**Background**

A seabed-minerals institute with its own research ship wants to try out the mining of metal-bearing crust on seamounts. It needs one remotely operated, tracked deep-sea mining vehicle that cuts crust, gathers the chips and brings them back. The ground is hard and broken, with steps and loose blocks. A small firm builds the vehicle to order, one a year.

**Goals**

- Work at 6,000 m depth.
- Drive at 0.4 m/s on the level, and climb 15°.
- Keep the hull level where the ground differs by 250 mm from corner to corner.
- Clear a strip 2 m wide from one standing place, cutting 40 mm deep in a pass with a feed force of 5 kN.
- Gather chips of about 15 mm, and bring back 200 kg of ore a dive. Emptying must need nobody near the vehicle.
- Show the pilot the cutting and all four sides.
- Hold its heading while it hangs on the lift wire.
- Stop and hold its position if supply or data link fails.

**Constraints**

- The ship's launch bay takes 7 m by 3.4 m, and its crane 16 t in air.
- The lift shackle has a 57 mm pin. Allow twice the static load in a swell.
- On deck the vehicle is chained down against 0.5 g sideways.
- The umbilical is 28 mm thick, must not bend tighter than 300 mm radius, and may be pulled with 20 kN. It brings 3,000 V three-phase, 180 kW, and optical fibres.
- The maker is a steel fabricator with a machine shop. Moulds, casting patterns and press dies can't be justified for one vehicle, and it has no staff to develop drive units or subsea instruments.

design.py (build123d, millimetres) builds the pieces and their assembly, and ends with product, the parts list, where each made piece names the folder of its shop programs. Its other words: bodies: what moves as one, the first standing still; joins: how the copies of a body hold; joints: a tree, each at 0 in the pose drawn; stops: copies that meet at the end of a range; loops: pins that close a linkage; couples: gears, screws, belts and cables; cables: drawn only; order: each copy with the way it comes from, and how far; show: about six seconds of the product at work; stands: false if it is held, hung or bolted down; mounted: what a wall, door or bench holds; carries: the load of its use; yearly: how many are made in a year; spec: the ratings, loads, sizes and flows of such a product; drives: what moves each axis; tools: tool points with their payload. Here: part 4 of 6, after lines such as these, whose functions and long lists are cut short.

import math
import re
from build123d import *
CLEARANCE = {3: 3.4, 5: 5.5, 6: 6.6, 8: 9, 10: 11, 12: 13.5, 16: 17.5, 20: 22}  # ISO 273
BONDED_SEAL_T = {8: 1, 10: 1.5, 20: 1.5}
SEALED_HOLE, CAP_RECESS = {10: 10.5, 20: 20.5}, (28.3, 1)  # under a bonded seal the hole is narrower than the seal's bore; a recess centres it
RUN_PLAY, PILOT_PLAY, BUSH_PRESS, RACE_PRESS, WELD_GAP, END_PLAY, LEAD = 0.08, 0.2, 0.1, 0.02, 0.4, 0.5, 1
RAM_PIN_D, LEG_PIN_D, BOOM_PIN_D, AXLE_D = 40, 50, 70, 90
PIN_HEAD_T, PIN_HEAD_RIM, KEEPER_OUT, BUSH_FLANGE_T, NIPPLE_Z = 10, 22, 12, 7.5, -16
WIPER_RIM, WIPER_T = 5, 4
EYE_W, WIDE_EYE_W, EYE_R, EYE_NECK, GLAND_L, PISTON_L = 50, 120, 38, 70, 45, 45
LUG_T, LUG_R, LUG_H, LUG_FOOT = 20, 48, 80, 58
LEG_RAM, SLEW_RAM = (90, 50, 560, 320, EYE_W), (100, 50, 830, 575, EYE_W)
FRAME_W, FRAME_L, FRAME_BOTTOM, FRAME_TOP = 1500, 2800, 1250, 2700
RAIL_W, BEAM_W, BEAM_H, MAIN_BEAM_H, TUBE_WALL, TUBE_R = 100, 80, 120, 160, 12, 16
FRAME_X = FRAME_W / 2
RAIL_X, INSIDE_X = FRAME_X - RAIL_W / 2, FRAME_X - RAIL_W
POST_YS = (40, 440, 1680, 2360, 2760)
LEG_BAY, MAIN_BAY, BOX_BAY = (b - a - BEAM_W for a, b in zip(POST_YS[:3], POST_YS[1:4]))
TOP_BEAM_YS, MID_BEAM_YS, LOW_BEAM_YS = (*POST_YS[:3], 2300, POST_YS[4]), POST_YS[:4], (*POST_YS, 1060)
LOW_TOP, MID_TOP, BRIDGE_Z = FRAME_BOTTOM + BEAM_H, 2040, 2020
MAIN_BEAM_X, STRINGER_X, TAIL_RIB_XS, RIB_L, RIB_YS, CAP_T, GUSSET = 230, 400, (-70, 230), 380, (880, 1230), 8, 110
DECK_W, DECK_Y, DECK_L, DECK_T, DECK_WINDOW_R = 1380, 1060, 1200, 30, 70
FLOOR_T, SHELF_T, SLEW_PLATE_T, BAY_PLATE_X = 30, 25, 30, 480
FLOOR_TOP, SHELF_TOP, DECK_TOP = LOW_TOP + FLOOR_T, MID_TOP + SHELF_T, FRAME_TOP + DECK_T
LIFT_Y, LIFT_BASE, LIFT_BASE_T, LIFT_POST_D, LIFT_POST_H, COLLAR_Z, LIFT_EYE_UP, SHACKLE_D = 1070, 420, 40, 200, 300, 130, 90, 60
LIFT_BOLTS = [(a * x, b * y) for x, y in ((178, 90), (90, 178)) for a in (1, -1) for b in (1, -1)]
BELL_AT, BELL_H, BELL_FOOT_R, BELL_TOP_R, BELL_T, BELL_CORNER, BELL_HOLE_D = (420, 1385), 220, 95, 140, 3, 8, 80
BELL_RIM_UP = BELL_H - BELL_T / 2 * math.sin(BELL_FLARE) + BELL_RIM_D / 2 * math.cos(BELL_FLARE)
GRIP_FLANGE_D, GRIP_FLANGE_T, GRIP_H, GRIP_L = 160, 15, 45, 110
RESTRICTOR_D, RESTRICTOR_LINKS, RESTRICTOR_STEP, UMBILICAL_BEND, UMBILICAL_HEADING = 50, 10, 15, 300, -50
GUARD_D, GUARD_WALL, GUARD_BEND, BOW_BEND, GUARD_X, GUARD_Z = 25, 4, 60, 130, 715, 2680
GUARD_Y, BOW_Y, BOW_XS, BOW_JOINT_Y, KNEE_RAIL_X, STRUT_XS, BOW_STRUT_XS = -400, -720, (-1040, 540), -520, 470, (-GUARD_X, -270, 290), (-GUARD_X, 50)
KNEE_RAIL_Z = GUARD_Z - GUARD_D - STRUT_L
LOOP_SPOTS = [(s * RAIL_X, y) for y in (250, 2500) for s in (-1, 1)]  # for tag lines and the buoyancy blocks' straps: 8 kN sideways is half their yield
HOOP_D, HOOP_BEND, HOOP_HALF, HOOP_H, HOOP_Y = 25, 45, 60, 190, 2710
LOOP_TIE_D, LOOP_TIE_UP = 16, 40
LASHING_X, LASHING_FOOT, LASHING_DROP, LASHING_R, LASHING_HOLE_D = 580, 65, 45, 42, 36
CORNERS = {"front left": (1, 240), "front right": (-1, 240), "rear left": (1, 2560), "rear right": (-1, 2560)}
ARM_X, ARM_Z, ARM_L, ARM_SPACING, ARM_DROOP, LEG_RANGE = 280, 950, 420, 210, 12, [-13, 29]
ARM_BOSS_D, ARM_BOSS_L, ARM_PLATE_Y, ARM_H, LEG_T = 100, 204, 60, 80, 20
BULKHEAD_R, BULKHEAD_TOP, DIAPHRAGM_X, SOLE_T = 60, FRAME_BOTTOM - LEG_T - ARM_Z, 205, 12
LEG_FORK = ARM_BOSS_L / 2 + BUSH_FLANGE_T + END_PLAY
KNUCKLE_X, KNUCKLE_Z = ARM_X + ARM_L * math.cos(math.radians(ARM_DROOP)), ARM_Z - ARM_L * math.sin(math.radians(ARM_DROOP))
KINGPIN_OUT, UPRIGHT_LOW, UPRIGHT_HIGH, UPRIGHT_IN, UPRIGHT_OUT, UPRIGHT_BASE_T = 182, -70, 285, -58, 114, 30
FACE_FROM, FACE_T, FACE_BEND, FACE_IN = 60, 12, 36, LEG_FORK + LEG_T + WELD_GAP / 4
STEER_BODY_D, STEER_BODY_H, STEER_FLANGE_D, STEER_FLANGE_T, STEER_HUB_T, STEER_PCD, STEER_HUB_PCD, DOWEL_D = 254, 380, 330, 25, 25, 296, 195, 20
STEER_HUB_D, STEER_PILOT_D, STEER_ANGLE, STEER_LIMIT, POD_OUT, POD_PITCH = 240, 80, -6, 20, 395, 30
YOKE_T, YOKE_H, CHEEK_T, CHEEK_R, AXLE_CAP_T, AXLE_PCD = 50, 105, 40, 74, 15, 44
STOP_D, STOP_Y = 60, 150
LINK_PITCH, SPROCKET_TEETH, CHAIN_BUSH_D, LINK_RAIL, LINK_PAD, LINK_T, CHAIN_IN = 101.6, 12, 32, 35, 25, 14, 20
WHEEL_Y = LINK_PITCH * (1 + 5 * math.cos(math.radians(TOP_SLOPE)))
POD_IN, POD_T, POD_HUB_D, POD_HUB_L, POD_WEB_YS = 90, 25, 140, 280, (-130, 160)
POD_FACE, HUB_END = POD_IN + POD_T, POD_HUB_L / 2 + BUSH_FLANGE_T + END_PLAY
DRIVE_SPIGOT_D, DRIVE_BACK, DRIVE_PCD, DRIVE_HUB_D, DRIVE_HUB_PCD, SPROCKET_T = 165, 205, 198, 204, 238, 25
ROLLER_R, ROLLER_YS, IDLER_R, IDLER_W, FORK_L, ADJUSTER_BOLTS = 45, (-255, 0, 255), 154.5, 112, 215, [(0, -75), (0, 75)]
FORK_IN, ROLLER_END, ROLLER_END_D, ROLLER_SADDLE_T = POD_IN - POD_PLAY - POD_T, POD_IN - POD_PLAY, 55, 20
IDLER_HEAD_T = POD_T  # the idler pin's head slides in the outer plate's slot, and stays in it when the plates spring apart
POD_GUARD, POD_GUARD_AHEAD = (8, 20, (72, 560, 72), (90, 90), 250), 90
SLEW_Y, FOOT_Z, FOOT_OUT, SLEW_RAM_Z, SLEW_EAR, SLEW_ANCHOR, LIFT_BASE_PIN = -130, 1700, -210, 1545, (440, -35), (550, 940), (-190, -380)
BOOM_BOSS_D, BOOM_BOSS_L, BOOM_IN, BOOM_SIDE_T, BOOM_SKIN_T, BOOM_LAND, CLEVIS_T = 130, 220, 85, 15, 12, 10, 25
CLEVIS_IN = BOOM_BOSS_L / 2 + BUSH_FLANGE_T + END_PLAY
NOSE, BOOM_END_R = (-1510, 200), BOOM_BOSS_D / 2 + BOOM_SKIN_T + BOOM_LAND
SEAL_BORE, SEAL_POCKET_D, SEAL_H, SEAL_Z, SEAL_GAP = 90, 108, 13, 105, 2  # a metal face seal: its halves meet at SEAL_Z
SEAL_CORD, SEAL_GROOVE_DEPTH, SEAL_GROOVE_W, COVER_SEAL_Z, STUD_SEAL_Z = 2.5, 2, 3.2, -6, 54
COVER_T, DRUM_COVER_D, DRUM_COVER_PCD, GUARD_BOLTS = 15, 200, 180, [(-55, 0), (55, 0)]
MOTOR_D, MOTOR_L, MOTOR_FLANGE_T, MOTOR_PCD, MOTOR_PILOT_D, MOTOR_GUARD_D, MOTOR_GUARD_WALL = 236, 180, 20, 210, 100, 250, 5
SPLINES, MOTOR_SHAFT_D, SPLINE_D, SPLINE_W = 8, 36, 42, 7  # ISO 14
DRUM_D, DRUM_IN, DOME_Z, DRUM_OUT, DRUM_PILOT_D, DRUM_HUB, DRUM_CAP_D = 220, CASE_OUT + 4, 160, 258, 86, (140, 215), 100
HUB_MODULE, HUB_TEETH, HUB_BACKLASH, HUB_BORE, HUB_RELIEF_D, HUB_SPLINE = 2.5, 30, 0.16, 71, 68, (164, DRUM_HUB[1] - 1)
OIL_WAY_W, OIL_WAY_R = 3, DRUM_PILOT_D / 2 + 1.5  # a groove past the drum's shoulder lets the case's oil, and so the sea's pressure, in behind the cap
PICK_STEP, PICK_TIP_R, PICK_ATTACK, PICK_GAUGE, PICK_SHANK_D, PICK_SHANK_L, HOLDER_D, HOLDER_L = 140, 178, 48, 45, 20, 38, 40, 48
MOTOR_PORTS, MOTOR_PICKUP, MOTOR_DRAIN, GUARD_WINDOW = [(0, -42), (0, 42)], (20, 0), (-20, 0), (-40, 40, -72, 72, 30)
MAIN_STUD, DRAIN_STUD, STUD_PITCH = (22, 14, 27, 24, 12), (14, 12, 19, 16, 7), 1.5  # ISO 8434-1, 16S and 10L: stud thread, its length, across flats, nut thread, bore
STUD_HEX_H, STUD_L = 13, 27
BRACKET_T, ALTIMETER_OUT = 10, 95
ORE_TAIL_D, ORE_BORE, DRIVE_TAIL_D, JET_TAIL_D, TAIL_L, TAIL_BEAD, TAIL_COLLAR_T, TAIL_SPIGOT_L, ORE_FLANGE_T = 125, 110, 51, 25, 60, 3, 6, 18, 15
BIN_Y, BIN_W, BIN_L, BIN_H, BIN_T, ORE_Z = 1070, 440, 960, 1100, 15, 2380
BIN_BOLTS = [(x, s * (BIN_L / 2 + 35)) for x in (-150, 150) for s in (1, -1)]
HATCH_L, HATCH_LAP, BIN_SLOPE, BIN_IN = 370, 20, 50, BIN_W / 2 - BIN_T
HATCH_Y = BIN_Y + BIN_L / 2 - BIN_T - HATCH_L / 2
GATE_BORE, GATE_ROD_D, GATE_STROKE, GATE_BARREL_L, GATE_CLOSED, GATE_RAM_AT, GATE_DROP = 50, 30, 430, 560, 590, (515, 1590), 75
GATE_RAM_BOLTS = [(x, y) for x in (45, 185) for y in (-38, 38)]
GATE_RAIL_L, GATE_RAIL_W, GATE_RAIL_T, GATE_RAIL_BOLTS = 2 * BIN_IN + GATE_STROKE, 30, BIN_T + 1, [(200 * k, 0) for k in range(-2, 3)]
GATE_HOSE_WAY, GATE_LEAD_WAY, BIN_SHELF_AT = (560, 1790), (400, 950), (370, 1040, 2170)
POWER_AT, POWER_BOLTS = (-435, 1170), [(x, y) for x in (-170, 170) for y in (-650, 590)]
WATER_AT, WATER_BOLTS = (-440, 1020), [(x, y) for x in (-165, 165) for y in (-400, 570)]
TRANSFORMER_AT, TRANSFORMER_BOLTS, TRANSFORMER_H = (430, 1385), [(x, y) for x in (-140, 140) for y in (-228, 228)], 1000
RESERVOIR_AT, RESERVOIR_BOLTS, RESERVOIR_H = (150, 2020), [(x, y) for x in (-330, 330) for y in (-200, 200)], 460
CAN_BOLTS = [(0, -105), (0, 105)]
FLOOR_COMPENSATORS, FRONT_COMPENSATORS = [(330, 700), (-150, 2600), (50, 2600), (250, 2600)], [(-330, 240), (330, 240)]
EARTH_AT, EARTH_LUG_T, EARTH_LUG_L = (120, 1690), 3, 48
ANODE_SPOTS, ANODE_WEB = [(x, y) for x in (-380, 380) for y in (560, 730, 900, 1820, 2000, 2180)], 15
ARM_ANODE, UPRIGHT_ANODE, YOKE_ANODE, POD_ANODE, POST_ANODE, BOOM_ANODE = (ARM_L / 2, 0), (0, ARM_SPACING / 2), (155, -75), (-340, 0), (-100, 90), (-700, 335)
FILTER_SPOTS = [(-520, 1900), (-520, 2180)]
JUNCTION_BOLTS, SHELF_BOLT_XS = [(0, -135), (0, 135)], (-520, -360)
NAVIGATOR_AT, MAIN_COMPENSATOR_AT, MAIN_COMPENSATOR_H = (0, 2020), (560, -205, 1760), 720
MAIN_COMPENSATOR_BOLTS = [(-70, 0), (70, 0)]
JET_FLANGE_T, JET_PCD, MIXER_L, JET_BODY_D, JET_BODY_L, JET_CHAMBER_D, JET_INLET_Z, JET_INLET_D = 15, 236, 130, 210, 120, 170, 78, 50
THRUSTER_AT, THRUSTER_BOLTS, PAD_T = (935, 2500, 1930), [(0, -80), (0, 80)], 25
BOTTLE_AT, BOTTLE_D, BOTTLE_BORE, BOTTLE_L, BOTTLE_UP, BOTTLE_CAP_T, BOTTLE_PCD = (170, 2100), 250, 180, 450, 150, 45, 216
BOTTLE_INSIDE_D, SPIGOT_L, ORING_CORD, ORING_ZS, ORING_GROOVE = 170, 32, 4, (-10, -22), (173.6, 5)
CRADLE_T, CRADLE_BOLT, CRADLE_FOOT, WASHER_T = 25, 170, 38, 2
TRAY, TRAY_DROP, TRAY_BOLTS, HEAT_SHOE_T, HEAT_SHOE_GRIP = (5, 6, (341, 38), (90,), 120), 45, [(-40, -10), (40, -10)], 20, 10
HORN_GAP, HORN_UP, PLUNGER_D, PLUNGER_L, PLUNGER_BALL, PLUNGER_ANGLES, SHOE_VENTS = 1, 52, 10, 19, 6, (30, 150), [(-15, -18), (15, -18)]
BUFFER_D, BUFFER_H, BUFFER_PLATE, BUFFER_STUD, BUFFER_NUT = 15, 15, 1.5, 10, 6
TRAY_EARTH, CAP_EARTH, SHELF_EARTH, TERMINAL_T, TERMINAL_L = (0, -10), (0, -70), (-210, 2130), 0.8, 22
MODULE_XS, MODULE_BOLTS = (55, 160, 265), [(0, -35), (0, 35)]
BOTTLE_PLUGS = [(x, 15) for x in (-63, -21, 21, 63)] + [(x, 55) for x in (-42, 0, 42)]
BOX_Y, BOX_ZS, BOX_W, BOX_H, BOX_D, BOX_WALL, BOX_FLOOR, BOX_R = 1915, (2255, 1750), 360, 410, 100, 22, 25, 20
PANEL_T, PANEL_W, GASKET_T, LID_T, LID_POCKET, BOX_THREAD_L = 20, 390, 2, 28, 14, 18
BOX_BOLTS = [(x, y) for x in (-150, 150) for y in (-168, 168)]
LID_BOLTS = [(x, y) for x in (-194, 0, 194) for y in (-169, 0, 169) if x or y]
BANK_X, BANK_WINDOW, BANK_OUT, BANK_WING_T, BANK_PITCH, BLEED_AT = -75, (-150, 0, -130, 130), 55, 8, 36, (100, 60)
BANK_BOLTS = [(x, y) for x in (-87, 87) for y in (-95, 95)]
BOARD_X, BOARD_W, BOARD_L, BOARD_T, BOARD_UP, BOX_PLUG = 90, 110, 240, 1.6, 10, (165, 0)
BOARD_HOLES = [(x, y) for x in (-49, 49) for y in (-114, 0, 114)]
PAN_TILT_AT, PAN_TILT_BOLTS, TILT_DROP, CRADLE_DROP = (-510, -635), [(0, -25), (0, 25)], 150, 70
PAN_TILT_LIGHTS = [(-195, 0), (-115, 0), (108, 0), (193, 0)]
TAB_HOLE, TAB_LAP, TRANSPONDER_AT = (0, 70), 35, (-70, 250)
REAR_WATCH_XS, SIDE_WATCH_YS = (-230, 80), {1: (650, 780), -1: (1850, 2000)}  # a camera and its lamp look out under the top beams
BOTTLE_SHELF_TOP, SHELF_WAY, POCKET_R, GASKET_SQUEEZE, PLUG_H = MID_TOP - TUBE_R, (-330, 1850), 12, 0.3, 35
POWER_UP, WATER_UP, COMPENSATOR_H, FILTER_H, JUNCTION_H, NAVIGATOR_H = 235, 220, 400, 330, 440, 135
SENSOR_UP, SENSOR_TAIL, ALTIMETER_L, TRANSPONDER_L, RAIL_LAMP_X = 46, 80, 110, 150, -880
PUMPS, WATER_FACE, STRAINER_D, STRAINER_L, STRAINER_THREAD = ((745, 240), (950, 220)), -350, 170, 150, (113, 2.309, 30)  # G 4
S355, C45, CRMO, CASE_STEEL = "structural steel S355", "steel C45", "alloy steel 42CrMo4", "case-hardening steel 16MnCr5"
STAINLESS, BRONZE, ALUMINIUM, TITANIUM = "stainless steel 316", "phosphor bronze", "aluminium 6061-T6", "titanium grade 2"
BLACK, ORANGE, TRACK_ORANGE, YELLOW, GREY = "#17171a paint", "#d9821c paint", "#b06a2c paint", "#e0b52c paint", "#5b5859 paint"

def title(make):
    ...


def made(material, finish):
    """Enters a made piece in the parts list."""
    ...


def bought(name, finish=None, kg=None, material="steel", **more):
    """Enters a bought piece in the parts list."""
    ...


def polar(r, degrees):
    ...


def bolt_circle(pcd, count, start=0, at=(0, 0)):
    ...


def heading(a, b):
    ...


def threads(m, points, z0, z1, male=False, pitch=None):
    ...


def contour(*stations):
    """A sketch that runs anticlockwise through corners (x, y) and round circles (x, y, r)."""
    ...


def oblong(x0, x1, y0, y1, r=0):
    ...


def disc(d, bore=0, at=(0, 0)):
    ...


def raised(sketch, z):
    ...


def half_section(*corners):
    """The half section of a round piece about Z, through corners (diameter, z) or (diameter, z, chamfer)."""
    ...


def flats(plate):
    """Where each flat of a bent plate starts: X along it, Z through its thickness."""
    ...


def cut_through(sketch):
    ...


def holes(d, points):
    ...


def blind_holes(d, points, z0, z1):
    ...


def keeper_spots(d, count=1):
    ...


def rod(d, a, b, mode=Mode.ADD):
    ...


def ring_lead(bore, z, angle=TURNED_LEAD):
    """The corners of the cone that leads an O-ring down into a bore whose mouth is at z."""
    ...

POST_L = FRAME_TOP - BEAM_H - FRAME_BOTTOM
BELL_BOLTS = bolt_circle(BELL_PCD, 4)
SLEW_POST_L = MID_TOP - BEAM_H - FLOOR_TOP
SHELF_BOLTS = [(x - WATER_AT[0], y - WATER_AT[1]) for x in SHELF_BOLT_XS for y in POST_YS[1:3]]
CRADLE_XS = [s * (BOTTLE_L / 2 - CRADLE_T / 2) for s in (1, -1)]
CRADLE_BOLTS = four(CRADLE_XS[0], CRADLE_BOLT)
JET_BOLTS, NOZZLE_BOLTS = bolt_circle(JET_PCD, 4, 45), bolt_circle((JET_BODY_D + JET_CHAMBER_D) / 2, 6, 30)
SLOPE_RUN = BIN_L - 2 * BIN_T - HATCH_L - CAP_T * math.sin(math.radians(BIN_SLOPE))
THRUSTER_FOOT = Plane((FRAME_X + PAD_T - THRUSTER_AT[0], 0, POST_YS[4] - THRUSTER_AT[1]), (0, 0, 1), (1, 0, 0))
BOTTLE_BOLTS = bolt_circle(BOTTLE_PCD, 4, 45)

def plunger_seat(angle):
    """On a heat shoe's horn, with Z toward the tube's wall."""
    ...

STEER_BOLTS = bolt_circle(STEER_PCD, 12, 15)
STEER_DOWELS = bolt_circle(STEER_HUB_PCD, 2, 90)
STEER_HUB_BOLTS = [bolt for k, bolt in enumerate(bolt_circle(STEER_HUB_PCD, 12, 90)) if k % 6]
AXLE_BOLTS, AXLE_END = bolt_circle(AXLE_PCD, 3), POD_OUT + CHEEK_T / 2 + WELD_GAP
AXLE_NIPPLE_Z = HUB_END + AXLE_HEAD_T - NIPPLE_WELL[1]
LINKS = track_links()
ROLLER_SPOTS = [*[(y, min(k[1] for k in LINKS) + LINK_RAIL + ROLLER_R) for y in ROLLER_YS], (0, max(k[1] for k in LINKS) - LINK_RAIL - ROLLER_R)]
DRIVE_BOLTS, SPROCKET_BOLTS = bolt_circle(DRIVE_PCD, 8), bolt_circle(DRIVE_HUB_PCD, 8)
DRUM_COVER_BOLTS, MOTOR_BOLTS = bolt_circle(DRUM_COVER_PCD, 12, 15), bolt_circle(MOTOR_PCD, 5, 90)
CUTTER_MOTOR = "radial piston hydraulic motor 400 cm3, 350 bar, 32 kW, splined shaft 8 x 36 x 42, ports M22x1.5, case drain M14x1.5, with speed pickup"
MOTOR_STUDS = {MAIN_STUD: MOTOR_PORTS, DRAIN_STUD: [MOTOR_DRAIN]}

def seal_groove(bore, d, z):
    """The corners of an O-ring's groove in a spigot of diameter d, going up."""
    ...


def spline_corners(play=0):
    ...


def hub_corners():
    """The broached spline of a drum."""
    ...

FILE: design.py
@bought(CUTTER_MOTOR, GREY, 30, threads=threads(8, GUARD_BOLTS, MOTOR_L, MOTOR_L - 22)
        + [thread for stud, spots in MOTOR_STUDS.items() for thread in threads(stud[0], spots, MOTOR_L, MOTOR_L - stud[1] - 3, pitch=STUD_PITCH)])
def make_cutter_motor_case():
    pilot = MOTOR_PILOT_D - 0.1
    with BuildPart() as p:
        revolve(half_section((45, 2 * COVER_SEAL_Z), (pilot, 2 * COVER_SEAL_Z, LEAD), *seal_groove(MOTOR_PILOT_D, pilot, COVER_SEAL_Z),
                             (pilot, 0), (MOTOR_D, 0), (MOTOR_D, MOTOR_FLANGE_T), (150, MOTOR_FLANGE_T), (150, MOTOR_L, 3), (0, MOTOR_L), (0, 120), (80, 120), (80, 70), (45, 70)))
        for x, y in bolt_circle(MOTOR_D - 12, 5, -90):
            rod(72, (x / 2, y / 2, 95), (x, y, 95))
        blind_holes(CLEARANCE[12], MOTOR_BOLTS, 0, MOTOR_FLANGE_T)
        blind_holes(8, GUARD_BOLTS, MOTOR_L, MOTOR_L - 22)
        for stud, spots in MOTOR_STUDS.items():
            blind_holes(stud[0], spots, MOTOR_L, MOTOR_L - stud[1] - 3)
    return p.part


@bought(CUTTER_MOTOR, "steel", 3.7)
def make_cutter_motor_shaft():
    with BuildPart() as p:
        revolve(half_section((0, -95), (MOTOR_SHAFT_D - 0.04, -95, LEAD), (MOTOR_SHAFT_D - 0.04, -30), (44.9, -30), (44.9, 70.2), (79.9, 70.2), (79.9, 119.8), (0, 119.8)))
        extrude(raised(contour(*spline_corners(0.12)), -92), 56)
    return p.part


def stud_coupling(thread, length, flats_across, nut_thread, bore):
    with BuildPart() as p:
        revolve(half_section((0, -length), (thread, -length, LEAD), (thread, 0), (nut_thread, 0), (nut_thread, STUD_L, LEAD), (0, STUD_L)))
        with BuildSketch():
            RegularPolygon(flats_across / 2, 6, major_radius=False)
        extrude(amount=STUD_HEX_H)
        holes(bore, [(0, 0)])
    return p.part


@bought("straight stud coupling ISO 8434-1, 16S, M22x1.5 with soft seal, stainless, 400 bar", "stainless steel", 0.09, STAINLESS,
        threads=threads(MAIN_STUD[0], [(0, 0)], 0, -MAIN_STUD[1], True, STUD_PITCH))
def make_port_coupling():
    return stud_coupling(*MAIN_STUD)


@bought("straight stud coupling ISO 8434-1, 10L, M14x1.5 with soft seal, stainless", "stainless steel", 0.04, STAINLESS,
        threads=threads(DRAIN_STUD[0], [(0, 0)], 0, -DRAIN_STUD[1], True, STUD_PITCH))
def make_drain_coupling():
    return stud_coupling(*DRAIN_STUD)


@made(S355, ORANGE)
def make_motor_guard_ring():
    with BuildPart() as p:
        extrude(disc(MOTOR_GUARD_D, MOTOR_GUARD_D - 2 * MOTOR_GUARD_WALL), MOTOR_L - 2)
    return p.part


@made(S355, ORANGE)
def make_motor_guard_lid():
    with BuildPart() as p:
        extrude(disc(MOTOR_GUARD_D), BRACKET_T)
        holes(CLEARANCE[8], GUARD_BOLTS)
        cut_through(oblong(*GUARD_WINDOW))  # clears a socket on each coupling, and the pickup's plug
    return p.part


@made(S355, BLACK)
def make_drum_half():
    skirt, face, floor = DRUM_COVER_D + 4, SEAL_Z + SEAL_GAP / 2, SEAL_Z + SEAL_H
    with BuildPart() as p:
        extrude(raised(disc(DRUM_D), DRUM_IN), DOME_Z - DRUM_IN)
        with Locations((0, 0, DOME_Z)):
            Sphere(DRUM_D / 2, 0, 60, align=None)
        extrude(raised(disc(DRUM_CAP_D + 14), DOME_Z), DRUM_OUT - DOME_Z)
        revolve(half_section((0, DRUM_IN), (0, DRUM_OUT), *ring_lead(DRUM_CAP_D, DRUM_OUT), (DRUM_CAP_D, DRUM_HUB[1]), (HUB_BORE, DRUM_HUB[1]), (HUB_BORE, DRUM_HUB[0]), (DRUM_PILOT_D, DRUM_HUB[0]),
                             (DRUM_PILOT_D, floor, LEAD), (SEAL_POCKET_D, floor), (SEAL_POCKET_D, face, LEAD), (skirt, face), (skirt, DRUM_IN)), mode=Mode.SUBTRACT)
        cut_through(contour(*hub_corners()))
        cut_through(oblong(0, OIL_WAY_R, -OIL_WAY_W / 2, OIL_WAY_W / 2))
    return p.part


@made(S355, BLACK)
def make_drum_cap():
    """Clamps the drum on its shaft, and keeps the spline in the case's oil."""
    d, bore, (recess, depth) = DRUM_CAP_D - 0.1, SEALED_HOLE[20], CAP_RECESS
    with BuildPart() as p:
        revolve(half_section((bore, -COVER_T), (d, -COVER_T, LEAD), *seal_groove(DRUM_CAP_D, d, COVER_SEAL_Z), (d, 0), (recess, 0), (recess, -depth), (bore, -depth)))
    return p.part


@bought("forged weld-on pick holder for 20 mm shanks, 42 HRC, open at the back for a drift", BLACK, 0.65, CRMO)
def make_pick_holder():
    """Z is the pick's axis, from the face that its collar bears on; the foot fits the drum."""
    out, along = polar(PICK_TIP_R, PICK_ATTACK)
    foot = HOLDER_D / 2 - 3
    with BuildPart() as p:
        extrude(contour((0, 0, HOLDER_D / 2), (-60, foot), (-60, -foot)), -HOLDER_L)
        rod(DRUM_D, (-out, -HOLDER_D, PICK_GAUGE - along), (-out, HOLDER_D, PICK_GAUGE - along), Mode.SUBTRACT)
        holes(PICK_SHANK_D, [(0, 0)])
    return p.part


@bought("carbide-tipped round-shank pick, 20 mm shank with friction retainer, puller groove, 75 degree tip", "blackened steel", 0.27)
def make_pick():
    with BuildPart() as p:
        revolve(half_section((0, -PICK_SHANK_L), (PICK_SHANK_D + 0.04, -PICK_SHANK_L, LEAD), (PICK_SHANK_D + 0.04, 0), (36, 0), (36, 5), (26, 5), (26, 11), (33, 11), (31, 18), (14, PICK_GAUGE - 9), (0, PICK_GAUGE)))
    return p.part


# ---------------------------------------------------------------- putting it together

X, Y, Z = Vector(1, 0, 0), Vector(0, 1, 0), Vector(0, 0, 1)
OVER = Rot(180, 0, 0)
COPIES, BODIES = {}, {"frame": []}
JOINS, JOINTS, LOOPS, STOPS, COUPLES, DRIVES, CABLES = [], [], [], [], [], [], []


def at(origin, z_dir=Z, x_dir=X):
    return Plane(origin, x_dir, z_dir).location


def side(x=0, y=0, z=0, s=1):
    """Stands a piece along the vehicle: its X to the rear, its Z to the left (s = 1) or right."""
    return at((x, y, z), s * X, Y)


def across(x=0, y=0, z=0):
    """Stands a piece across the vehicle: its X to the left, its Y up, its Z to the front."""
    return at((x, y, z), -Y, X)


def spot(place, *point):
    return tuple((place * Pos(*point)).position)


def toward(place, way):
    return tuple((place * Pos(way)).position - place.position)


def place_of(copy):
    piece, _, number = copy.rpartition("-")
    return COPIES[piece][int(number) - 1]


def copies(make):
    part = make()
    return [Part(part.wrapped.Moved(place.wrapped)) for place in COPIES[title(make)]]


def hinge(name, on, moves, place, way=Z, **more):
    JOINTS.append({"name": name, "type": "hinge", "on": on, "moves": moves, "at": spot(place), "axis": toward(place, way), **more})
    return name


def drive(joint, by, rated, peak, speed, brake=True):
    DRIVES.append({"joint": joint, "by": by, "rated": rated, "peak": peak, "speed": speed, "brake": brake})


class Unit:
    """Pieces that are put together aside, in the coordinates of the unit's place."""

    def __init__(self, name, body, place=Location()):
        self.name, self.body, self.place, self.steps = name, body, place, []

    def copy(self, piece, place, body=None):
        COPIES.setdefault(piece, []).append(self.place * place)
        name = f"{piece}-{len(COPIES[piece])}"
        BODIES.setdefault(body or self.body, []).append(name)
        return name

    def step(self, names, way, travel):
        self.steps.append({"put": names, "from": toward(self.place, way), "travel": travel})
        return names

    def by_way_of(self, names, *moves):
        """Adds further straight moves to the way out of a step."""
        step = next(step for step in self.steps if step.get("put") == names)
        step["path"] = [tuple(Vector(step.pop("from")) * step.pop("travel")), *map(tuple, moves)]

    def put(self, piece, place, way=None, travel=300, body=None, **joins):
        """One copy, from its own +Z unless a way is given; weld= and press= name what it is joined to."""
        name = self.copy(piece, place, body)
        self.step([name], way or toward(place, Z), travel)
        JOINS.extend([name, other, kind] for kind, others in joins.items() for other in others)
        return name

    def put_unit(self, parts, way, travel=400):
        """The parts (piece, place, body) of one bought unit."""
        return self.step([self.copy(*part) for part in parts], way, travel)

    def take(self, unit, way, travel=600):
        self.steps.append({"group": unit.name, "steps": unit.steps})
        self.step(["@" + unit.name], way, travel)

    def screws(self, size, face, points):
        names = [self.copy("Screw " + size, face * Pos(*point)) for point in points]
        self.step(names, toward(face, Z), int(size.partition("x")[2]) + 5)

    def bolt_on(self, piece, place, size, grip, points, way=None, travel=300, body=None):
        name = self.put(piece, place, way, travel, body)
        self.on(body or self.body).screws(size, place * Pos(0, 0, grip), points)
        return name

    def on(self, body):
        """The same unit, for pieces of another body."""
        other = Unit(self.name, body, self.place)
        other.steps = self.steps
        return other

    def pin(self, piece, d, face, travel=300, keepers=1):
        return self.bolt_on(piece, face, "M8x25", PIN_HEAD_T, keeper_spots(d, keepers), travel=travel)

    def bushes(self, piece, housing, length, boss_d=0):
        """The two bushes of a boss with their seals, and the grease nipple in its side."""
        place = self.place.inverse() * place_of(housing)
        for end in (Pos(), OVER):
            face = place * end * Pos(0, 0, length / 2)
            seat = self.put(piece, face, travel=90, press=[housing])
            self.put(piece.replace("bush", "lip seal"), face * Pos(0, 0, BUSH_FLANGE_T - WIPER_T), travel=20, press=[seat])
        if boss_d:
            self.put("Grease nipple", place * across(0, -boss_d / 2, NIPPLE_Z), travel=15)

    def plug_in(self, label, seat, ring, z, *parts):
        """Parts that close a bore, put in with their O-ring on."""
        aside = Unit(f"{self.name} {label}", self.body, self.place * seat)
        names = aside.put_unit(parts, Z)
        aside.put(ring, Pos(0, 0, z), -Z, 130)
        self.take(aside, toward(seat, Z), 200)
        return aside, names

    def lugs(self, piece, place, base, way=Y, eye_w=EYE_W):
        """A welded pair of lugs; gives the middle of their pin."""
        for z in (eye_w / 2 + END_PLAY, -eye_w / 2 - END_PLAY - LUG_T):
            self.put(piece, place * Pos(0, 0, z), toward(place, way), 100, weld=[base])
        return self.place * place

    def anode(self, place):
        self.bolt_on("Link anode", place, "M10x30", ANODE_WEB, [(0, 0)], travel=60)

    def sensor(self, piece, place, plate=BRACKET_T, bolts=((0, 0),)):
        name = self.put(piece, place, travel=60)
        self.screws("M8x25", place * OVER * Pos(0, 0, plate), bolts)
        return name


vehicle = Unit("vehicle", "frame")
GATE_RAIL_PLACES = [Pos(-GATE_STROKE / 2, HATCH_Y, LOW_TOP) * Rot(0, 0, turn) * Pos(0, HATCH_L / 2 + HATCH_LAP + 1 + GATE_RAIL_W / 2) * OVER for turn in (0, 180)]


def pin_eye(body, lugs, eye_w=EYE_W):
    return vehicle.on(body).pin("Ram pin" if eye_w == EYE_W else "Long ram pin", RAM_PIN_D, lugs * Pos(0, 0, eye_w / 2 + END_PLAY + LUG_T), eye_w + 54)


def fit_cylinder(kind, ram, joint, carrier, base, moving, eye, path, ratings, flip=1):
    """Hangs a cylinder between two pairs of lugs, pins its base, and makes it the drive of a joint."""
    reach = eye.position - base.position
    place, out = at(base.position, toward(base, flip * Z), reach), reach.length - ram[2]
    barrel, piston = joint + " barrel", joint + " rod"
    parts = vehicle.put_unit([(f"{kind} cylinder barrel", place, barrel), (f"{kind} cylinder rod", place * Pos(out, 0, 0), piston)], path[0].normalized(), path[0].length)
    vehicle.by_way_of(parts, *path[1:])
    hinge(barrel, carrier, barrel, base)
    JOINTS.append({"name": piston, "type": "slide", "on": barrel, "moves": piston, "at": spot(eye), "axis": toward(place, X), "range": [-out, ram[3] - out]})
    LOOPS.append({"between": [piston, moving], "at": spot(eye), "axis": toward(eye, Z)})
    drive(joint, parts, *ratings)
    return pin_eye(carrier, base, ram[4])

def build_frame():
    f = vehicle
    top_z, low_z, mid_z = FRAME_TOP - BEAM_H / 2, FRAME_BOTTOM + BEAM_H / 2, MID_TOP - BEAM_H / 2
    rails, posts, sills, bridges, caps = {}, {}, {}, {}, {}
    for s in (1, -1):
        x = s * RAIL_X
        rails[s] = f.put("Top rail", across(x, FRAME_L / 2, top_z), Z)
        caps[s] = f.put("Rail cap", across(x, CAP_T, top_z), weld=[rails[s]])
        f.put("Rail cap", across(x, FRAME_L, top_z), Y, weld=[rails[s]])
        for y in POST_YS:
            posts[s, y] = f.put("Post", Pos(x, y, FRAME_BOTTOM + POST_L / 2) * Rot(0, 0, 180 * (y < FRAME_L / 2)), s * X, weld=[rails[s]])
        for piece, a, b in (("Long sill", *POST_YS[1:3]), ("Short sill", *POST_YS[2:4])):
            sills[s, a] = f.put(piece, across(x, (a + b) / 2, FRAME_BOTTOM + BEAM_W / 2), s * X, weld=[posts[s, a], posts[s, b]])
        for a, b in (POST_YS[:2], POST_YS[3:]):
            bridges[s, (a + b) / 2] = f.put("Leg bridge", across(x, (a + b) / 2, BRIDGE_Z), s * X, weld=[posts[s, a], posts[s, b]])
        if s == 1:
            low = {y: f.put("Cross beam", side(0, y, low_z), -Z, weld=[posts.get((s, y), sills[s, POST_YS[1]])]) for y in LOW_BEAM_YS}
            mid = {y: f.put("Shelf beam" if y in POST_YS[1:3] else "Cross beam", side(0, y, mid_z), Z, weld=[posts[s, y]]) for y in MID_BEAM_YS}
            top = {y: f.put("Cross beam", side(0, y, top_z), Z, weld=[rails[s]]) for y in TOP_BEAM_YS}
    JOINS.extend([name, posts.get((-1, y), sills[-1, POST_YS[1]]), "weld"] for y, name in (*low.items(), *mid.items()))
    JOINS.extend([name, rails[-1], "weld"] for name in top.values())
    y0, y1, y2, y3, y4 = POST_YS
    tail_y = TOP_BEAM_YS[3]

    leg_lugs = {}
    for y in sorted({y for _, y in CORNERS.values()}):
        bulkheads = []
        for k in (1, -1):
            half = Pos(0, y, 0) * Rot(0, 0, 90 - 90 * k)
            keel = f.put("Keel strip", half * Pos(0, LEG_FORK - 12, FRAME_BOTTOM - LEG_T), -Z, weld=[low[y + k * (LEG_BAY + BEAM_W) / 2]])
            bulkheads.append(f.put("Leg bulkhead", half * at((0, LEG_FORK, ARM_Z), Y, -X), -Z, weld=[keel]))
        for s in (1, -1):
            f.put("Leg diaphragm", Pos(0, y, ARM_Z) * Rot(0, 0, 90 - 90 * s) * side(DIAPHRAGM_X), weld=bulkheads)
        f.put("Leg sole", Pos(0, y, ARM_Z - BULKHEAD_R - SOLE_T), -Z, weld=bulkheads)
    for name, (s, y) in CORNERS.items():
        leg_lugs[name] = f.lugs("Ram lug", leg_plane(s, y) * Pos(INSIDE_X - LUG_H, BRIDGE_Z) * Rot(0, 0, 90), bridges[s, y])

    floor = f.put("Floor plate", Pos(0, 0, LOW_TOP), Y, 2500, weld=[low[y] for y in LOW_BEAM_YS[1:]])
    lower_plate = f.put("Slew plate", Pos(0, SLEW_Y, LOW_TOP), -Y, 500, weld=[low[y0], low[y1]])
    f.put("Slew plate", Pos(0, SLEW_Y, MID_TOP), -Y, 500, weld=[mid[y0], mid[y1]])
    slew_post = f.put("Slew post", Pos(0, y0, FLOOR_TOP + SLEW_POST_L / 2), -Y, weld=[lower_plate, mid[y0]])
    for z in (FLOOR_TOP + 2 * CLEVIS_IN, MID_TOP - 2 * CLEVIS_IN - SLEW_PLATE_T):
        f.put("Slew cheek", Pos(0, SLEW_Y, z), -Y, weld=[slew_post])
    for place in GATE_RAIL_PLACES:
        f.put("Gate rail", place, travel=200, weld=[floor])
    anchor = f.put("Short beam", Pos(SLEW_ANCHOR[0], SLEW_ANCHOR[1] + LUG_H + RAIL_W / 2, FLOOR_TOP + LEG_BAY / 2) * Rot(0, 0, -90), X, weld=[floor])
    slew_lugs = f.lugs("Ram lug", Pos(*SLEW_ANCHOR, SLEW_RAM_Z) * Rot(0, 0, 180), anchor)
    for piece, x in (("Inner anchor gusset", -BEAM_H / 2 - LUG_T), ("Outer anchor gusset", BEAM_H / 2)):
        f.put(piece, side(SLEW_ANCHOR[0] + x, SLEW_ANCHOR[1], FLOOR_TOP), Z, weld=[floor, anchor])
    f.put("Bottle shelf", Pos(0, 0, BOTTLE_SHELF_TOP - SHELF_T), travel=100, weld=[mid[y2], mid[y3]])
    f.put("Box panel", side(FRAME_X - PANEL_T, BOX_Y), weld=[posts[1, y2], rails[1], sills[1, y2]])
    f.put("Compensator bracket", Pos(MAIN_COMPENSATOR_AT) * Pos(0, 0, -LUG_T), -Y, weld=[posts[1, y0]])

    mains = {s: f.put("Main beam", across(s * MAIN_BEAM_X, DECK_Y, FRAME_TOP - MAIN_BEAM_H / 2), Z, weld=[top[y1], top[y2]]) for s in (1, -1)}
    for y in RIB_YS:
        f.put("Deck rib", side(0, y, top_z), Z, weld=mains.values())
    stringers = {}
    for s in (1, -1):
        f.put("Deck rib", side(s * (INSIDE_X - RIB_L / 2), RIB_YS[1], top_z), Z, weld=[mains[s], rails[s]])
        f.put("Short beam", across(s * 300, (y0 + y1) / 2, top_z), Z, weld=[top[y0], top[y1]])
        stringers[s] = f.put("Deck rib", across(s * STRINGER_X, (tail_y + y4) / 2, top_z), Z, weld=[top[tail_y], top[y4]])
        for y, k in ((y0, 1), (y1, -1), (tail_y, -1), (tail_y, 1), (y4, -1)):
            corner = Pos(s * INSIDE_X, y + k * BEAM_W / 2, FRAME_TOP - TUBE_R - TUBE_WALL) * Rot(0, 0, heading((0, 0), (-s, k)) - 45)
            f.put("Corner gusset", corner, weld=[rails[s], top[y]])
        f.put("Thruster pad", side(s * FRAME_X, y4, THRUSTER_AT[2], s), weld=[posts[s, y4]])
    for x in TAIL_RIB_XS:
        f.put("Deck rib", across(x, (tail_y + y4) / 2, top_z), Z, weld=[top[tail_y], top[y4]])
    f.put("Top deck", Pos(0, DECK_Y, FRAME_TOP), weld=[*rails.values(), *mains.values()])
    f.put("Transponder frame", Pos(*TRANSPONDER_AT, FRAME_TOP), weld=[top[y0], top[y1]])
    for x, y in LOOP_SPOTS:
        f.put("Lashing loop", Pos(x, y, FRAME_TOP), weld=[rails[x / RAIL_X]])
    hoops = []
    for x, bases in ((STRINGER_X, [stringers[1], top[y4]]), (RAIL_X, [rails[1]])):
        hoops.append(f.put("Hand hoop", Pos(x, HOOP_Y, FRAME_TOP), weld=bases))
        f.put("Hoop rung", across(x, HOOP_Y + HOOP_HALF - HOOP_D / 2, FRAME_TOP + HOOP_H / 2), X, 100, weld=hoops[-1:])
    f.put("Loop tie", side(STRINGER_X + HOOP_D / 2, HOOP_Y + HOOP_HALF, FRAME_TOP + LOOP_TIE_UP), Y, weld=hoops)
    for s in (1, -1):
        for y in (y1, y2):
            f.put("Lashing eye", across(s * LASHING_X, y + CLEVIS_T / 2, FRAME_BOTTOM), -Z, 100, weld=[low[y]])

    struts = [f.put("Guard strut", across(x, 0, GUARD_Z), weld=[caps[-1] if x == -GUARD_X else top[y0]]) for x in STRUT_XS]
    guard = f.put("Guard rail", Pos(0, 0, GUARD_Z), -Y, weld=[caps[1], *struts])
    f.put("Guard back bar", side(-GUARD_X - GUARD_D / 2, -GUARD_D, GUARD_Z + GUARD_D), Z, weld=[guard, *struts])
    bow_struts = [f.put("Bow strut", across(x, GUARD_Y - GUARD_D / 2, GUARD_Z), weld=[guard]) for x in BOW_STRUT_XS]
    bow = f.put("Bow rail", Pos(0, 0, GUARD_Z), -Y, weld=[guard, *bow_struts])
    for s, piece in ((1, "Left knee rail"), (-1, "Right knee rail")):
        strut = f.put("Guard strut", Pos(s * GUARD_X, GUARD_Y + GUARD_BEND, KNEE_RAIL_Z + GUARD_D / 2), -Z, weld=[guard if s > 0 else struts[0]])
        f.put(piece, Pos(0, 0, KNEE_RAIL_Z), -Z, 100, weld=[posts[s, y0], guard, strut])
    under_rail = GUARD_Z - GUARD_D / 2 - BRACKET_T
    f.put("Instrument bar", Pos(*PAN_TILT_AT, under_rail), -Z, weld=[guard, bow])

    under_beam, watch = FRAME_TOP - BEAM_H - BRACKET_T, ("Camera", "Lamp")
    tabs = [("Lamp", Pos(RAIL_LAMP_X, BOW_Y + 20, under_rail) * Rot(0, 0, 180), bow)]
    tabs += [(piece, Pos(x, y4 - BEAM_W / 2 + TAB_LAP, under_beam) * Rot(0, 0, 180), top[y4]) for piece, x in zip(watch, REAR_WATCH_XS)]
    for s, ys in SIDE_WATCH_YS.items():
        tabs += [(piece, Pos(s * (INSIDE_X + TAB_LAP), y, under_beam) * Rot(0, 0, 90 * s), rails[s]) for piece, y in zip(watch, ys)]
    for _, place, base in tabs:
        f.put("Lamp tab", place, -Z, 100, weld=[base])
    return leg_lugs, slew_lugs, tabs


def build_lifting_post():
    u = Unit("lifting post", "frame", Pos(0, LIFT_Y, DECK_TOP + LIFT_BASE_T))
    base = u.put("Lift base", Pos(0, 0, -LIFT_BASE_T))
    post = u.put("Lift post", Pos(), weld=[base])
    ribs = [u.put("Lift rib", Rot(0, 0, a) * across(LIFT_POST_D / 2, LUG_T / 2), Z, weld=[base, post]) for a in range(0, 360, 90)]
    u.put("Lift collar", Pos(0, 0, COLLAR_Z), weld=[post, *ribs])
    u.put("Lift eye", across(0, 25, LIFT_POST_H), Z, weld=[post])
    vehicle.take(u, Z)
    vehicle.screws("M20x65", u.place, LIFT_BOLTS)
    u = Unit("bell mouth", "frame", Pos(*BELL_AT, DECK_TOP + BELL_T))
    u.put("Bell rim", Pos(0, 0, BELL_RIM_UP), weld=[u.put("Bell mouth", Pos())])
    vehicle.take(u, Z)
    vehicle.put_unit([("Umbilical anchor", u.place), ("Bend restrictor", u.place * Pos(0, 0, GRIP_H) * Rot(0, 0, UMBILICAL_HEADING))], Z)
    vehicle.screws("M12x40", u.place * Pos(0, 0, GRIP_FLANGE_T), BELL_BOLTS)


def build_valve_boxes():
    for z, lid in zip(BOX_ZS, ("Ribbed lid", "Plain lid")):
        u = Unit("valve box with " + lid.lower(), "frame", at((FRAME_X, BOX_Y, z), X, Z))
        u.put("Valve box", Pos())
        u.put("Valve bank", Pos(BANK_X, 0, BOX_FLOOR))
        back = Pos(BANK_X, 0) * OVER
        u.step([u.copy("Bonded seal M8", back * Pos(*bolt)) for bolt in BANK_BOLTS], -Z, 30)
        u.screws("M8x45", back * Pos(0, 0, BONDED_SEAL_T[8]), BANK_BOLTS)
        wing = Pos(BOARD_X, 0, BOX_FLOOR + BANK_WING_T)
        u.step([u.copy("Standoff", wing * Pos(*hole)) for hole in BOARD_HOLES], Z, 90)
        u.bolt_on("Valve driver board", wing * Pos(0, 0, BOARD_UP), "M3x6", BOARD_T, BOARD_HOLES)
        u.put("Bulkhead connector", Pos(*BOX_PLUG) * OVER)
        u.bolt_on("Bonded seal M8", side(BOX_H / 2, *BLEED_AT), "M8x25", BONDED_SEAL_T[8], [(0, 0)], travel=30)
        u.put("Lid gasket", Pos(0, 0, BOX_D))
        u.bolt_on(lid, Pos(0, 0, BOX_D + GASKET_T - GASKET_SQUEEZE), "M8x45", LID_T, LID_BOLTS)
        vehicle.take(u, X)
        vehicle.screws("M10x35", u.place * OVER * Pos(0, 0, PANEL_T), BOX_BOLTS)


def build_ore_line():
    u = Unit("bin", "frame", Pos(0, BIN_Y, FLOOR_TOP))
    front = u.put("Bin front", across(0, BIN_T - BIN_L / 2))
    sides = [u.put("Bin side", side(x), X * x / abs(x), weld=[front]) for x in (BIN_IN, -BIN_W / 2)]
    u.put("Bin slope", Pos(0, BIN_T - BIN_L / 2, SLOPE_RUN * math.tan(math.radians(BIN_SLOPE))) * Rot(-BIN_SLOPE, 0, 0), Y, 1000, weld=[front, *sides])
    rear = u.put("Bin rear", across(0, BIN_L / 2), Y, weld=sides)
    for wall, turn in ((rear, 0), (front, 180)):
        u.put("Bin foot", Rot(0, 0, turn) * Pos(0, BIN_L / 2), -Z, weld=[wall])
    u.put("Bin screen", Pos(0, 0, BIN_H), weld=[front, rear, *sides])
    u.put("Bin shelf", u.place.inverse() * Pos(BIN_SHELF_AT) * Pos(0, 0, -LUG_T), X, weld=sides[:1])
    vehicle.take(u, -X, 1300)
    vehicle.screws("M16x45", u.place * Pos(0, 0, LUG_T), BIN_BOLTS)

    u = Unit("jet pump", "frame", across(0, BIN_Y - BIN_L / 2, ORE_Z) * Rot(0, 0, 180))
    pipe = u.put("Jet mixing pipe", Pos(0, 0, JET_FLANGE_T), travel=500, weld=[u.put("Jet flange", Pos())])
    chamber = Pos(0, 0, JET_FLANGE_T + MIXER_L)
    body = u.put("Jet body", chamber, weld=[pipe])
    u.put("Hose stub", chamber * side(JET_BODY_D / 2, 0, JET_INLET_Z), weld=[body])
    u.plug_in("nozzle", chamber * Pos(0, 0, JET_BODY_L), "Nozzle o ring", COVER_SEAL_Z, ("Jet nozzle", Pos()))
    u.screws("M8x30", chamber * Pos(0, 0, JET_BODY_L + ORE_FLANGE_T), NOZZLE_BOLTS)
    vehicle.take(u, -Y, 1100)
    vehicle.screws("M10x30", u.place * Pos(0, 0, JET_FLANGE_T), JET_BOLTS)


def build_gate():
    f, u = vehicle, Unit("bin gate", "bin gate")
    base = at((*GATE_RAM_AT, LOW_TOP), -Z, -X)
    rod_end = side(*spot(base, GATE_CLOSED, 0, GATE_DROP))
    hatch = u.put("Bin hatch", Pos(0, HATCH_Y, LOW_TOP - GATE_RAIL_T))
    u.put("Gate arm", rod_end * Pos(0, 0, -CLEVIS_T), -Z, weld=[hatch])
    f.take(u, -Z, 200)
    for place in GATE_RAIL_PLACES:
        f.bolt_on("Gate keeper", place * Pos(0, 0, GATE_RAIL_T), "M10x30", BIN_T, GATE_RAIL_BOLTS, -X, 1000)
    ram = f.put_unit([("Gate cylinder barrel", base), ("Gate cylinder rod", rod_end, u.body)], -Z, 200)
    f.screws("M10x35", base * Pos(0, 0, BIN_T), GATE_RAM_BOLTS)
    f.on(u.body).screws("M12x40", rod_end * OVER * Pos(0, 0, CLEVIS_T), [(0, 0)])
    JOINTS.append({"name": u.name, "type": "slide", "on": "frame", "moves": u.body, "at": spot(rod_end), "axis": tuple(-X), "range": [0, GATE_STROKE]})
    STOPS.extend({"joint": u.name, "at": end, "between": ram[::-1]} for end in (0, GATE_STROKE))
    drive(u.name, ram, 7000, 7500, 100)


def build_tray(cap):
    inside = Rot(0, 180, 0) * Pos(0, 0, SPIGOT_L)
    for bolt in TRAY_BOLTS:
        cap.put_unit([(f"Tray buffer {part}", inside * Pos(*bolt)) for part in ("foot", "rubber", "head")], -Z, 20)
    tray, flange = at((0, -TRAY_DROP, -SPIGOT_L - BUFFER_H - TRAY[2][0] - TRAY[1] - TRAY[0]), Y, Z), inside * Pos(0, 0, BUFFER_H + TRAY[0])
    cap.put("Bottle tray", tray, -Z)
    cap.screws("M5x10", flange, TRAY_BOLTS)
    cap.bolt_on("Earth terminal", flange * Pos(*TRAY_EARTH) * Rot(0, 0, 90), "M5x16", TERMINAL_T, [(0, 0)], travel=30)
    for box, x in zip(("Converter", "Multiplexer", "Computer"), MODULE_XS[::-1]):
        shoe = Unit(f"heat shoe of the {box.lower()}", "frame", cap.place * tray * side(x - HEAT_SHOE_T / 2))
        shoe.put("Heat shoe", Pos())
        for angle in PLUNGER_ANGLES:
            shoe.put("Ball plunger", plunger_seat(angle), toward(plunger_seat(angle), -Z), 30)
        cap.take(shoe, -Z, 300)
        cap.put(box, tray * Pos(x, 0, TRAY[0]))
        cap.screws("M5x25", tray * Pos(x, 0, -HEAT_SHOE_GRIP) * OVER, MODULE_BOLTS)


def build_bottle():
    u = Unit("bottle", "frame", at((*BOTTLE_AT, BOTTLE_SHELF_TOP + BOTTLE_UP), -X, -Y))
    u.put("Bottle tube", Pos())
    for z in CRADLE_XS:
        u.put("Bottle cradle", Pos(0, -BOTTLE_UP, z - CRADLE_T / 2), Z * z / abs(z))
    for piece, end in (("Connector cap", Pos(0, 0, BOTTLE_L / 2)), ("Blind cap", OVER * Pos(0, 0, BOTTLE_L / 2))):
        cap = Unit(piece.lower(), "frame", u.place * end)
        cap.put(piece, Pos())
        for z in ORING_ZS:
            cap.put("Bottle o ring", Pos(0, 0, z), -Z, 40)
        if piece == "Connector cap":
            cap.step([cap.copy("Bulkhead connector", Pos(*plug, BOTTLE_CAP_T)) for plug in BOTTLE_PLUGS], Z, 40)
            build_tray(cap)
        u.take(cap, toward(end, Z), 450)
        u.screws("M10x60", end * Pos(0, 0, BOTTLE_CAP_T), BOTTLE_BOLTS)
    u.bolt_on("Earth lug", Pos(*CAP_EARTH, BOTTLE_L / 2 + BOTTLE_CAP_T) * Rot(0, 0, 25), "M10x20", EARTH_LUG_T, [(0, 0)])
    vehicle.take(u, -X, 1300)
    vehicle.bolt_on("Earth lug", Pos(*SHELF_EARTH, BOTTLE_SHELF_TOP) * Rot(0, 0, -90), "M10x20", EARTH_LUG_T, [(0, 0)], travel=800)
    feet = Pos(*BOTTLE_AT, BOTTLE_SHELF_TOP + CRADLE_FOOT)
    vehicle.step([vehicle.copy("Washer M10", feet * Pos(*bolt)) for bolt in CRADLE_BOLTS], Z, 30)
    vehicle.screws("M10x60", feet * Pos(0, 0, WASHER_T), CRADLE_BOLTS)


def build_equipment():
    f = vehicle
    f.bolt_on("Power unit", Pos(*POWER_AT, FLOOR_TOP), "M16x45", 20, POWER_BOLTS, Y, 2400)
    f.bolt_on("Reservoir", Pos(*RESERVOIR_AT, FLOOR_TOP), "M16x45", 20, RESERVOIR_BOLTS, Y, 1100)
    f.bolt_on("Transformer", Pos(*TRANSFORMER_AT, FLOOR_TOP), "M16x45", 20, TRANSFORMER_BOLTS, X, 600)
    for anode in ANODE_SPOTS:
        f.bolt_on("Anode", Pos(*anode, LOW_TOP) * OVER, "M10x35", ANODE_WEB, [(0, 0)])
    f.by_way_of([f.bolt_on("Pump shelf", Pos(*WATER_AT, MID_TOP), "M12x40", SHELF_T, SHELF_BOLTS, Z, 100)], 2500 * Y)
    pump = Pos(*WATER_AT, SHELF_TOP)
    f.bolt_on("Water pump", pump, "M16x45", 20, WATER_BOLTS, -X, 600)
    f.put("Water strainer", pump * across(0, WATER_FACE, WATER_UP), travel=800)
    build_bottle()
    for piece, z, spots in (("Compensator", FLOOR_TOP, FLOOR_COMPENSATORS), ("Compensator", MID_TOP + SLEW_PLATE_T, FRONT_COMPENSATORS),
                            ("Compensator", FLOOR_TOP, FRONT_COMPENSATORS[:1]), ("Compensator", BIN_SHELF_AT[2], [BIN_SHELF_AT[:2]]), ("Pressure filter", BOTTLE_SHELF_TOP, FILTER_SPOTS)):
        for x, y in spots:
            f.bolt_on(piece, Pos(x, y, z), "M10x35", 15, CAN_BOLTS, travel=40)
    f.bolt_on("Navigator", Pos(*NAVIGATOR_AT, LOW_TOP) * OVER, "M10x35", 15, CAN_BOLTS)
    for corner in ("front left", "front right", "rear right"):
        s, y = CORNERS[corner]
        seat = at((s * RAIL_X, y, BRIDGE_Z + BEAM_H / 2), Z, s * X)
        f.put("Junction box", seat, s * X)
        f.step([f.copy("Junction box bolt", seat * Pos(*bolt, 15)) for bolt in JUNCTION_BOLTS], Z, 35)
    foot = Pos(MAIN_COMPENSATOR_AT)
    f.put("Main compensator", foot, travel=1100)
    f.screws("M12x40", foot * OVER * Pos(0, 0, LUG_T), MAIN_COMPENSATOR_BOLTS)
    f.by_way_of([f.bolt_on("Main compensator cap", foot * Pos(0, 0, MAIN_COMPENSATOR_H), "M12x110", 90, [(0, 0)], -X, 500)], -800 * Y)


def build_thrusters():
    f = vehicle
    for name, s in (("left thruster", 1), ("right thruster", -1)):
        place = at((s * THRUSTER_AT[0], *THRUSTER_AT[1:]), Y, s * X)
        drive(hinge(name, "frame", name, place), f.put_unit([("Thruster case", place), ("Thruster propeller", place, name)], s * X), 90, 110, 4800, False)
        f.screws("M12x35", place * THRUSTER_FOOT.location * Pos(0, 0, 15), THRUSTER_BOLTS)


def build_sensors(tabs):
    f = vehicle
    for k, (piece, place, _) in enumerate(tabs):
        f.sensor(piece, place * Pos(*TAB_HOLE) * (Rot(0, 180, 0) if k else OVER))
    base = Pos(*PAN_TILT_AT, GUARD_Z - GUARD_D / 2 - BRACKET_T)
    head = base * Pos(0, 0, -TILT_DROP)
    parts = f.put_unit([("Pan tilt base", base), ("Pan tilt body", head, "camera pan"), ("Pan tilt cradle", head, "camera tilt")], -Z)
    f.screws("M8x25", base * Pos(0, 0, BRACKET_T), PAN_TILT_BOLTS)
    drive(hinge("camera pan", "frame", "camera pan", head, range=[-50, 50]), parts[:2], 27, 40, 20)
    drive(hinge("camera tilt", "camera pan", "camera tilt", head, X, range=[-30, 60]), parts[1:], 27, 40, 20)
    for piece, hole in zip(("Camera", "Camera", "Lamp", "Sonar"), PAN_TILT_LIGHTS):
        f.on("camera tilt").sensor(piece, head * Pos(*hole, -CRADLE_DROP))


def leg_plane(s, y):
    """A leg's plane of motion: X outward, Y up."""
    return at((0, y, 0), -s * Y, s * X)


def build_pod(name, s, place):
    body = name + " pod"
    u = Unit(body, body, place)
    plate = lambda inside, k, y=0: side(k * (inside + POD_T / 2) - POD_T / 2, y)
    inner = u.put("Pod inner plate", plate(POD_IN, -s))
    hub = u.put("Pod hub", side(), weld=[inner])
    stops = [u.put("Pitch stop", side(-s * POD_IN, y, 0, -s), weld=[inner]) for y in (-STOP_Y, STOP_Y)]
    webs = [u.put("Pod web", across(0, y + POD_T), s * X, weld=[inner]) for y in POD_WEB_YS]
    outer = u.put("Pod outer plate", plate(POD_IN, s), s * X, weld=[hub, *webs])
    for wall, k in ((inner, -s), (outer, s)):
        for y, z in ROLLER_SPOTS[:-1]:
            u.put("Roller saddle", side(k * (POD_IN - ROLLER_SADDLE_T / 2) - ROLLER_SADDLE_T / 2, y, z), -Z, 120, weld=[wall])
    t, r, (leg, face, _), _, _ = POD_GUARD
    u.put("Pod guard", side(s * (POD_FACE + leg + r + t), -face / 2 - POD_GUARD_AHEAD, 0, -s) * flats(POD_GUARD)[1].inverse(), s * X, weld=[outer])
    u.bushes("Pod bush", hub, POD_HUB_L)
    u.anode(side(-s * POD_FACE, *POD_ANODE, -s))

    axis = side(0, WHEEL_Y, 0, s)
    motor = u.put_unit([("Track motor case", axis), ("Track motor hub", axis, name + " sprocket")], s * X)
    u.screws("M16x45", axis * OVER * Pos(0, 0, POD_FACE), DRIVE_BOLTS)
    sprocket = u.bolt_on("Sprocket", axis * Pos(0, 0, -SPROCKET_T / 2), "M16x45", SPROCKET_T, SPROCKET_BOLTS, body=name + " sprocket")
    track = hinge(name + " track", body, name + " sprocket", place * side(0, WHEEL_Y))
    drive(track, motor, 3500, 7000, 144)

    u.bolt_on("Track adjuster", across(0, POD_WEB_YS[0]), "M12x35", 15, ADJUSTER_BOLTS, travel=600)
    fork = Unit(name + " idler fork", body, place)
    bridge = fork.put("Idler fork bridge", across(0, FORK_L + POD_T - WHEEL_Y))
    for k in (1, -1):
        fork.put("Idler fork arm", plate(FORK_IN, k, -WHEEL_Y), -Y, weld=[bridge])
    u.take(fork, -Y)
    u.screws("M16x45", across(0, FORK_L - WHEEL_Y), [(0, 0)])
    wheel, axis = name + " idler", side(0, -WHEEL_Y, 0, s)
    _, idler = u.put_unit([("Track idler hub", axis), ("Track idler", axis, wheel)], -Y)
    u.bolt_on("Idler pin", axis * Pos(0, 0, FORK_IN + POD_T), "M8x60", IDLER_HEAD_T, keeper_spots(LEG_PIN_D))
    wheels = {hinge(wheel, body, wheel, place * side(0, -WHEEL_Y)): idler}
    for k, (y, z) in enumerate(ROLLER_SPOTS, 1):
        roller, axis = f"{name} roller {k}", side(0, y, z)
        wheels[hinge(roller, body, roller, place * axis)] = u.put_unit([("Track roller axle", axis), ("Track roller shell", axis, roller)], Z * z / abs(z))[1]
        shims = [axis * Rot(0, 0, 180 * (z > 0)) * Pos(0, 0, x) for x in (ROLLER_END, -POD_IN)]
        u.step([u.copy("Roller shim", shim) for shim in shims], Z * z / abs(z), 100)
        for end in (Pos(), OVER):
            u.screws("M16x45", axis * end * Pos(0, 0, POD_FACE), [(0, 0)])

    chain = u.copy("Track chain", side())
    u.steps.append({"put": [chain], "in_place": "opened"})
    for y, z, angle in LINKS:
        u.put("Track shoe", Pos(0, y, z) * Rot(angle + 180, 0, 0) * Pos(0, 0, LINK_PAD), travel=40, weld=[chain])
    COUPLES.extend({"follows": joint, "drive": track, "between": [copy, sprocket], "belt": chain} for joint, copy in wheels.items())
    return u, stops

def build_corner(name, lugs):
    s, y = CORNERS[name]
    plane, upright, yoke = leg_plane(s, y), name + " upright", name + " yoke"
    pin_face = Pos(0, 0, LEG_FORK + LEG_T)
    arms = {name + " lower arm": 0, name + " upper arm": ARM_SPACING}
    for arm, up in arms.items():
        root = plane * Pos(ARM_X, ARM_Z + up)
        u = Unit(arm, arm, root * Rot(0, 0, -ARM_DROOP))
        web = u.put("Arm web", at((0, -LEG_T / 2, 0), Y))
        plates = [u.put("Arm plate", end * Pos(0, 0, ARM_PLATE_Y), weld=[web]) for end in (Pos(), OVER)]
        bosses = [u.put("Arm boss", Pos(x, 0) * Rot(0, 0, turn), weld=plates) for x, turn in ((0, 135), (ARM_L, -135))]
        for housing in bosses:
            u.bushes("Leg bush", housing, ARM_BOSS_L, ARM_BOSS_D)
        u.anode(at((ARM_ANODE[0], -LEG_T / 2, 0), -Y))
        vehicle.take(u, s * X)
        vehicle.pin("Leg pin", LEG_PIN_D, root * pin_face)

    u = Unit(upright, upright, plane * Pos(KNUCKLE_X, KNUCKLE_Z))
    base = u.put("Upright base", at((0, UPRIGHT_LOW, 0), -Y))
    sides = [u.put("Upright side", Pos(0, 0, z), Y, weld=[base]) for z in (LEG_FORK, -LEG_FORK - LEG_T)]
    face = u.put("Upright face", Pos(FACE_FROM, (UPRIGHT_LOW + UPRIGHT_HIGH) / 2, -FACE_IN - FACE_T), X, weld=[base, *sides])
    cap = u.put("Upright cap", at((0, UPRIGHT_HIGH, 0), Y), weld=[face, *sides])
    eye = u.lugs("Ram lug", Pos(10, UPRIGHT_HIGH + LEG_T + LUG_H), cap)
    u.anode(at((*UPRIGHT_ANODE, -s * (LEG_FORK + LEG_T)), -s * Z))
    kingpin = at((KINGPIN_OUT, UPRIGHT_LOW - UPRIGHT_BASE_T, 0), Y)
    steered = Pos(spot(u.place * kingpin, 0, 0, -STEER_FLANGE_T - STEER_HUB_T)) * Rot(0, 0, STEER_ANGLE)
    actuator = u.put_unit([("Steering actuator case", kingpin), ("Steering actuator output", u.place.inverse() * steered, yoke)], -Y)
    u.screws("M16x45", kingpin * OVER * Pos(0, 0, STEER_FLANGE_T), STEER_BOLTS)
    lower, upper = arms
    leg = hinge(name + " leg", "frame", lower, plane * Pos(ARM_X, ARM_Z), range=LEG_RANGE)
    hinge(upper, "frame", upper, plane * Pos(ARM_X, ARM_Z + ARM_SPACING))
    hinge(upright, lower, upright, u.place)
    LOOPS.append({"between": [upper, upright], "at": spot(u.place, 0, ARM_SPACING), "axis": toward(plane, Z)})
    vehicle.by_way_of([fit_cylinder("Leg", LEG_RAM, leg, "frame", lugs, upright, eye, [-70 * Z, 90 * s * X - 32 * Z, 400 * s * X], (40000, 68000, 4), -1)], -300 * Z, 500 * s * X)
    vehicle.take(u, s * X)
    for up in arms.values():
        vehicle.on(upright).pin("Leg pin", LEG_PIN_D, u.place * Pos(0, up) * pin_face)
    pin_eye(upright, eye)
    drive(hinge(name + " steering", upright, yoke, steered, range=[-STEER_LIMIT - STEER_ANGLE, STEER_LIMIT - STEER_ANGLE]), actuator, 15000, 15000, 10)

    u = Unit(yoke, yoke, steered * Rot(0, 0, 90 - 90 * s) * Pos(0, 0, -YOKE_T))
    plate = u.put("Yoke plate", Pos())
    for x in (-CHEEK_T / 2, POD_OUT - HUB_END - CHEEK_T):
        u.put("Yoke cheek", side(x, 0, -YOKE_H), -Z, weld=[plate])
    for dowel in STEER_DOWELS:
        u.put("Yoke dowel", Pos(*dowel), travel=80, press=[plate])
    u.anode(Pos(*YOKE_ANODE) * OVER)
    vehicle.take(u, -Z, 100)
    on_yoke = vehicle.on(yoke)
    on_yoke.screws("M20x70", u.place * OVER, STEER_HUB_BOLTS)

    level = steered * Pos(s * POD_OUT, 0, -YOKE_T - YOKE_H)
    pod, stops = build_pod(name, s, level * Rot(-POD_PITCH, 0, 0))
    axle = level * side(s=s) * Rot(0, 0, 90 + 90 * s)
    vehicle.take(pod, toward(axle, Z))
    on_yoke.put("Pod axle", axle, travel=700)
    on_yoke.put("Grease nipple", axle * Pos(0, 0, AXLE_NIPPLE_Z), travel=100)
    on_yoke.bolt_on("Axle cap", axle * OVER * Pos(0, 0, AXLE_END), "M12x35", AXLE_CAP_T, AXLE_BOLTS, -Z, 200)
    pitch = hinge(name + " pitch", yoke, pod.body, level, X, range=[0, 2 * POD_PITCH], holds_by="load")
    STOPS.extend({"joint": pitch, "at": angle, "between": [stop, plate]} for angle, stop in zip((0, 2 * POD_PITCH), stops))


POST_PLACE = Pos(0, SLEW_Y, FOOT_Z)
BOOM_PLACE = POST_PLACE * Pos(0, FOOT_OUT, 0)
HEAD_PLACE = BOOM_PLACE * side(0, *NOSE)
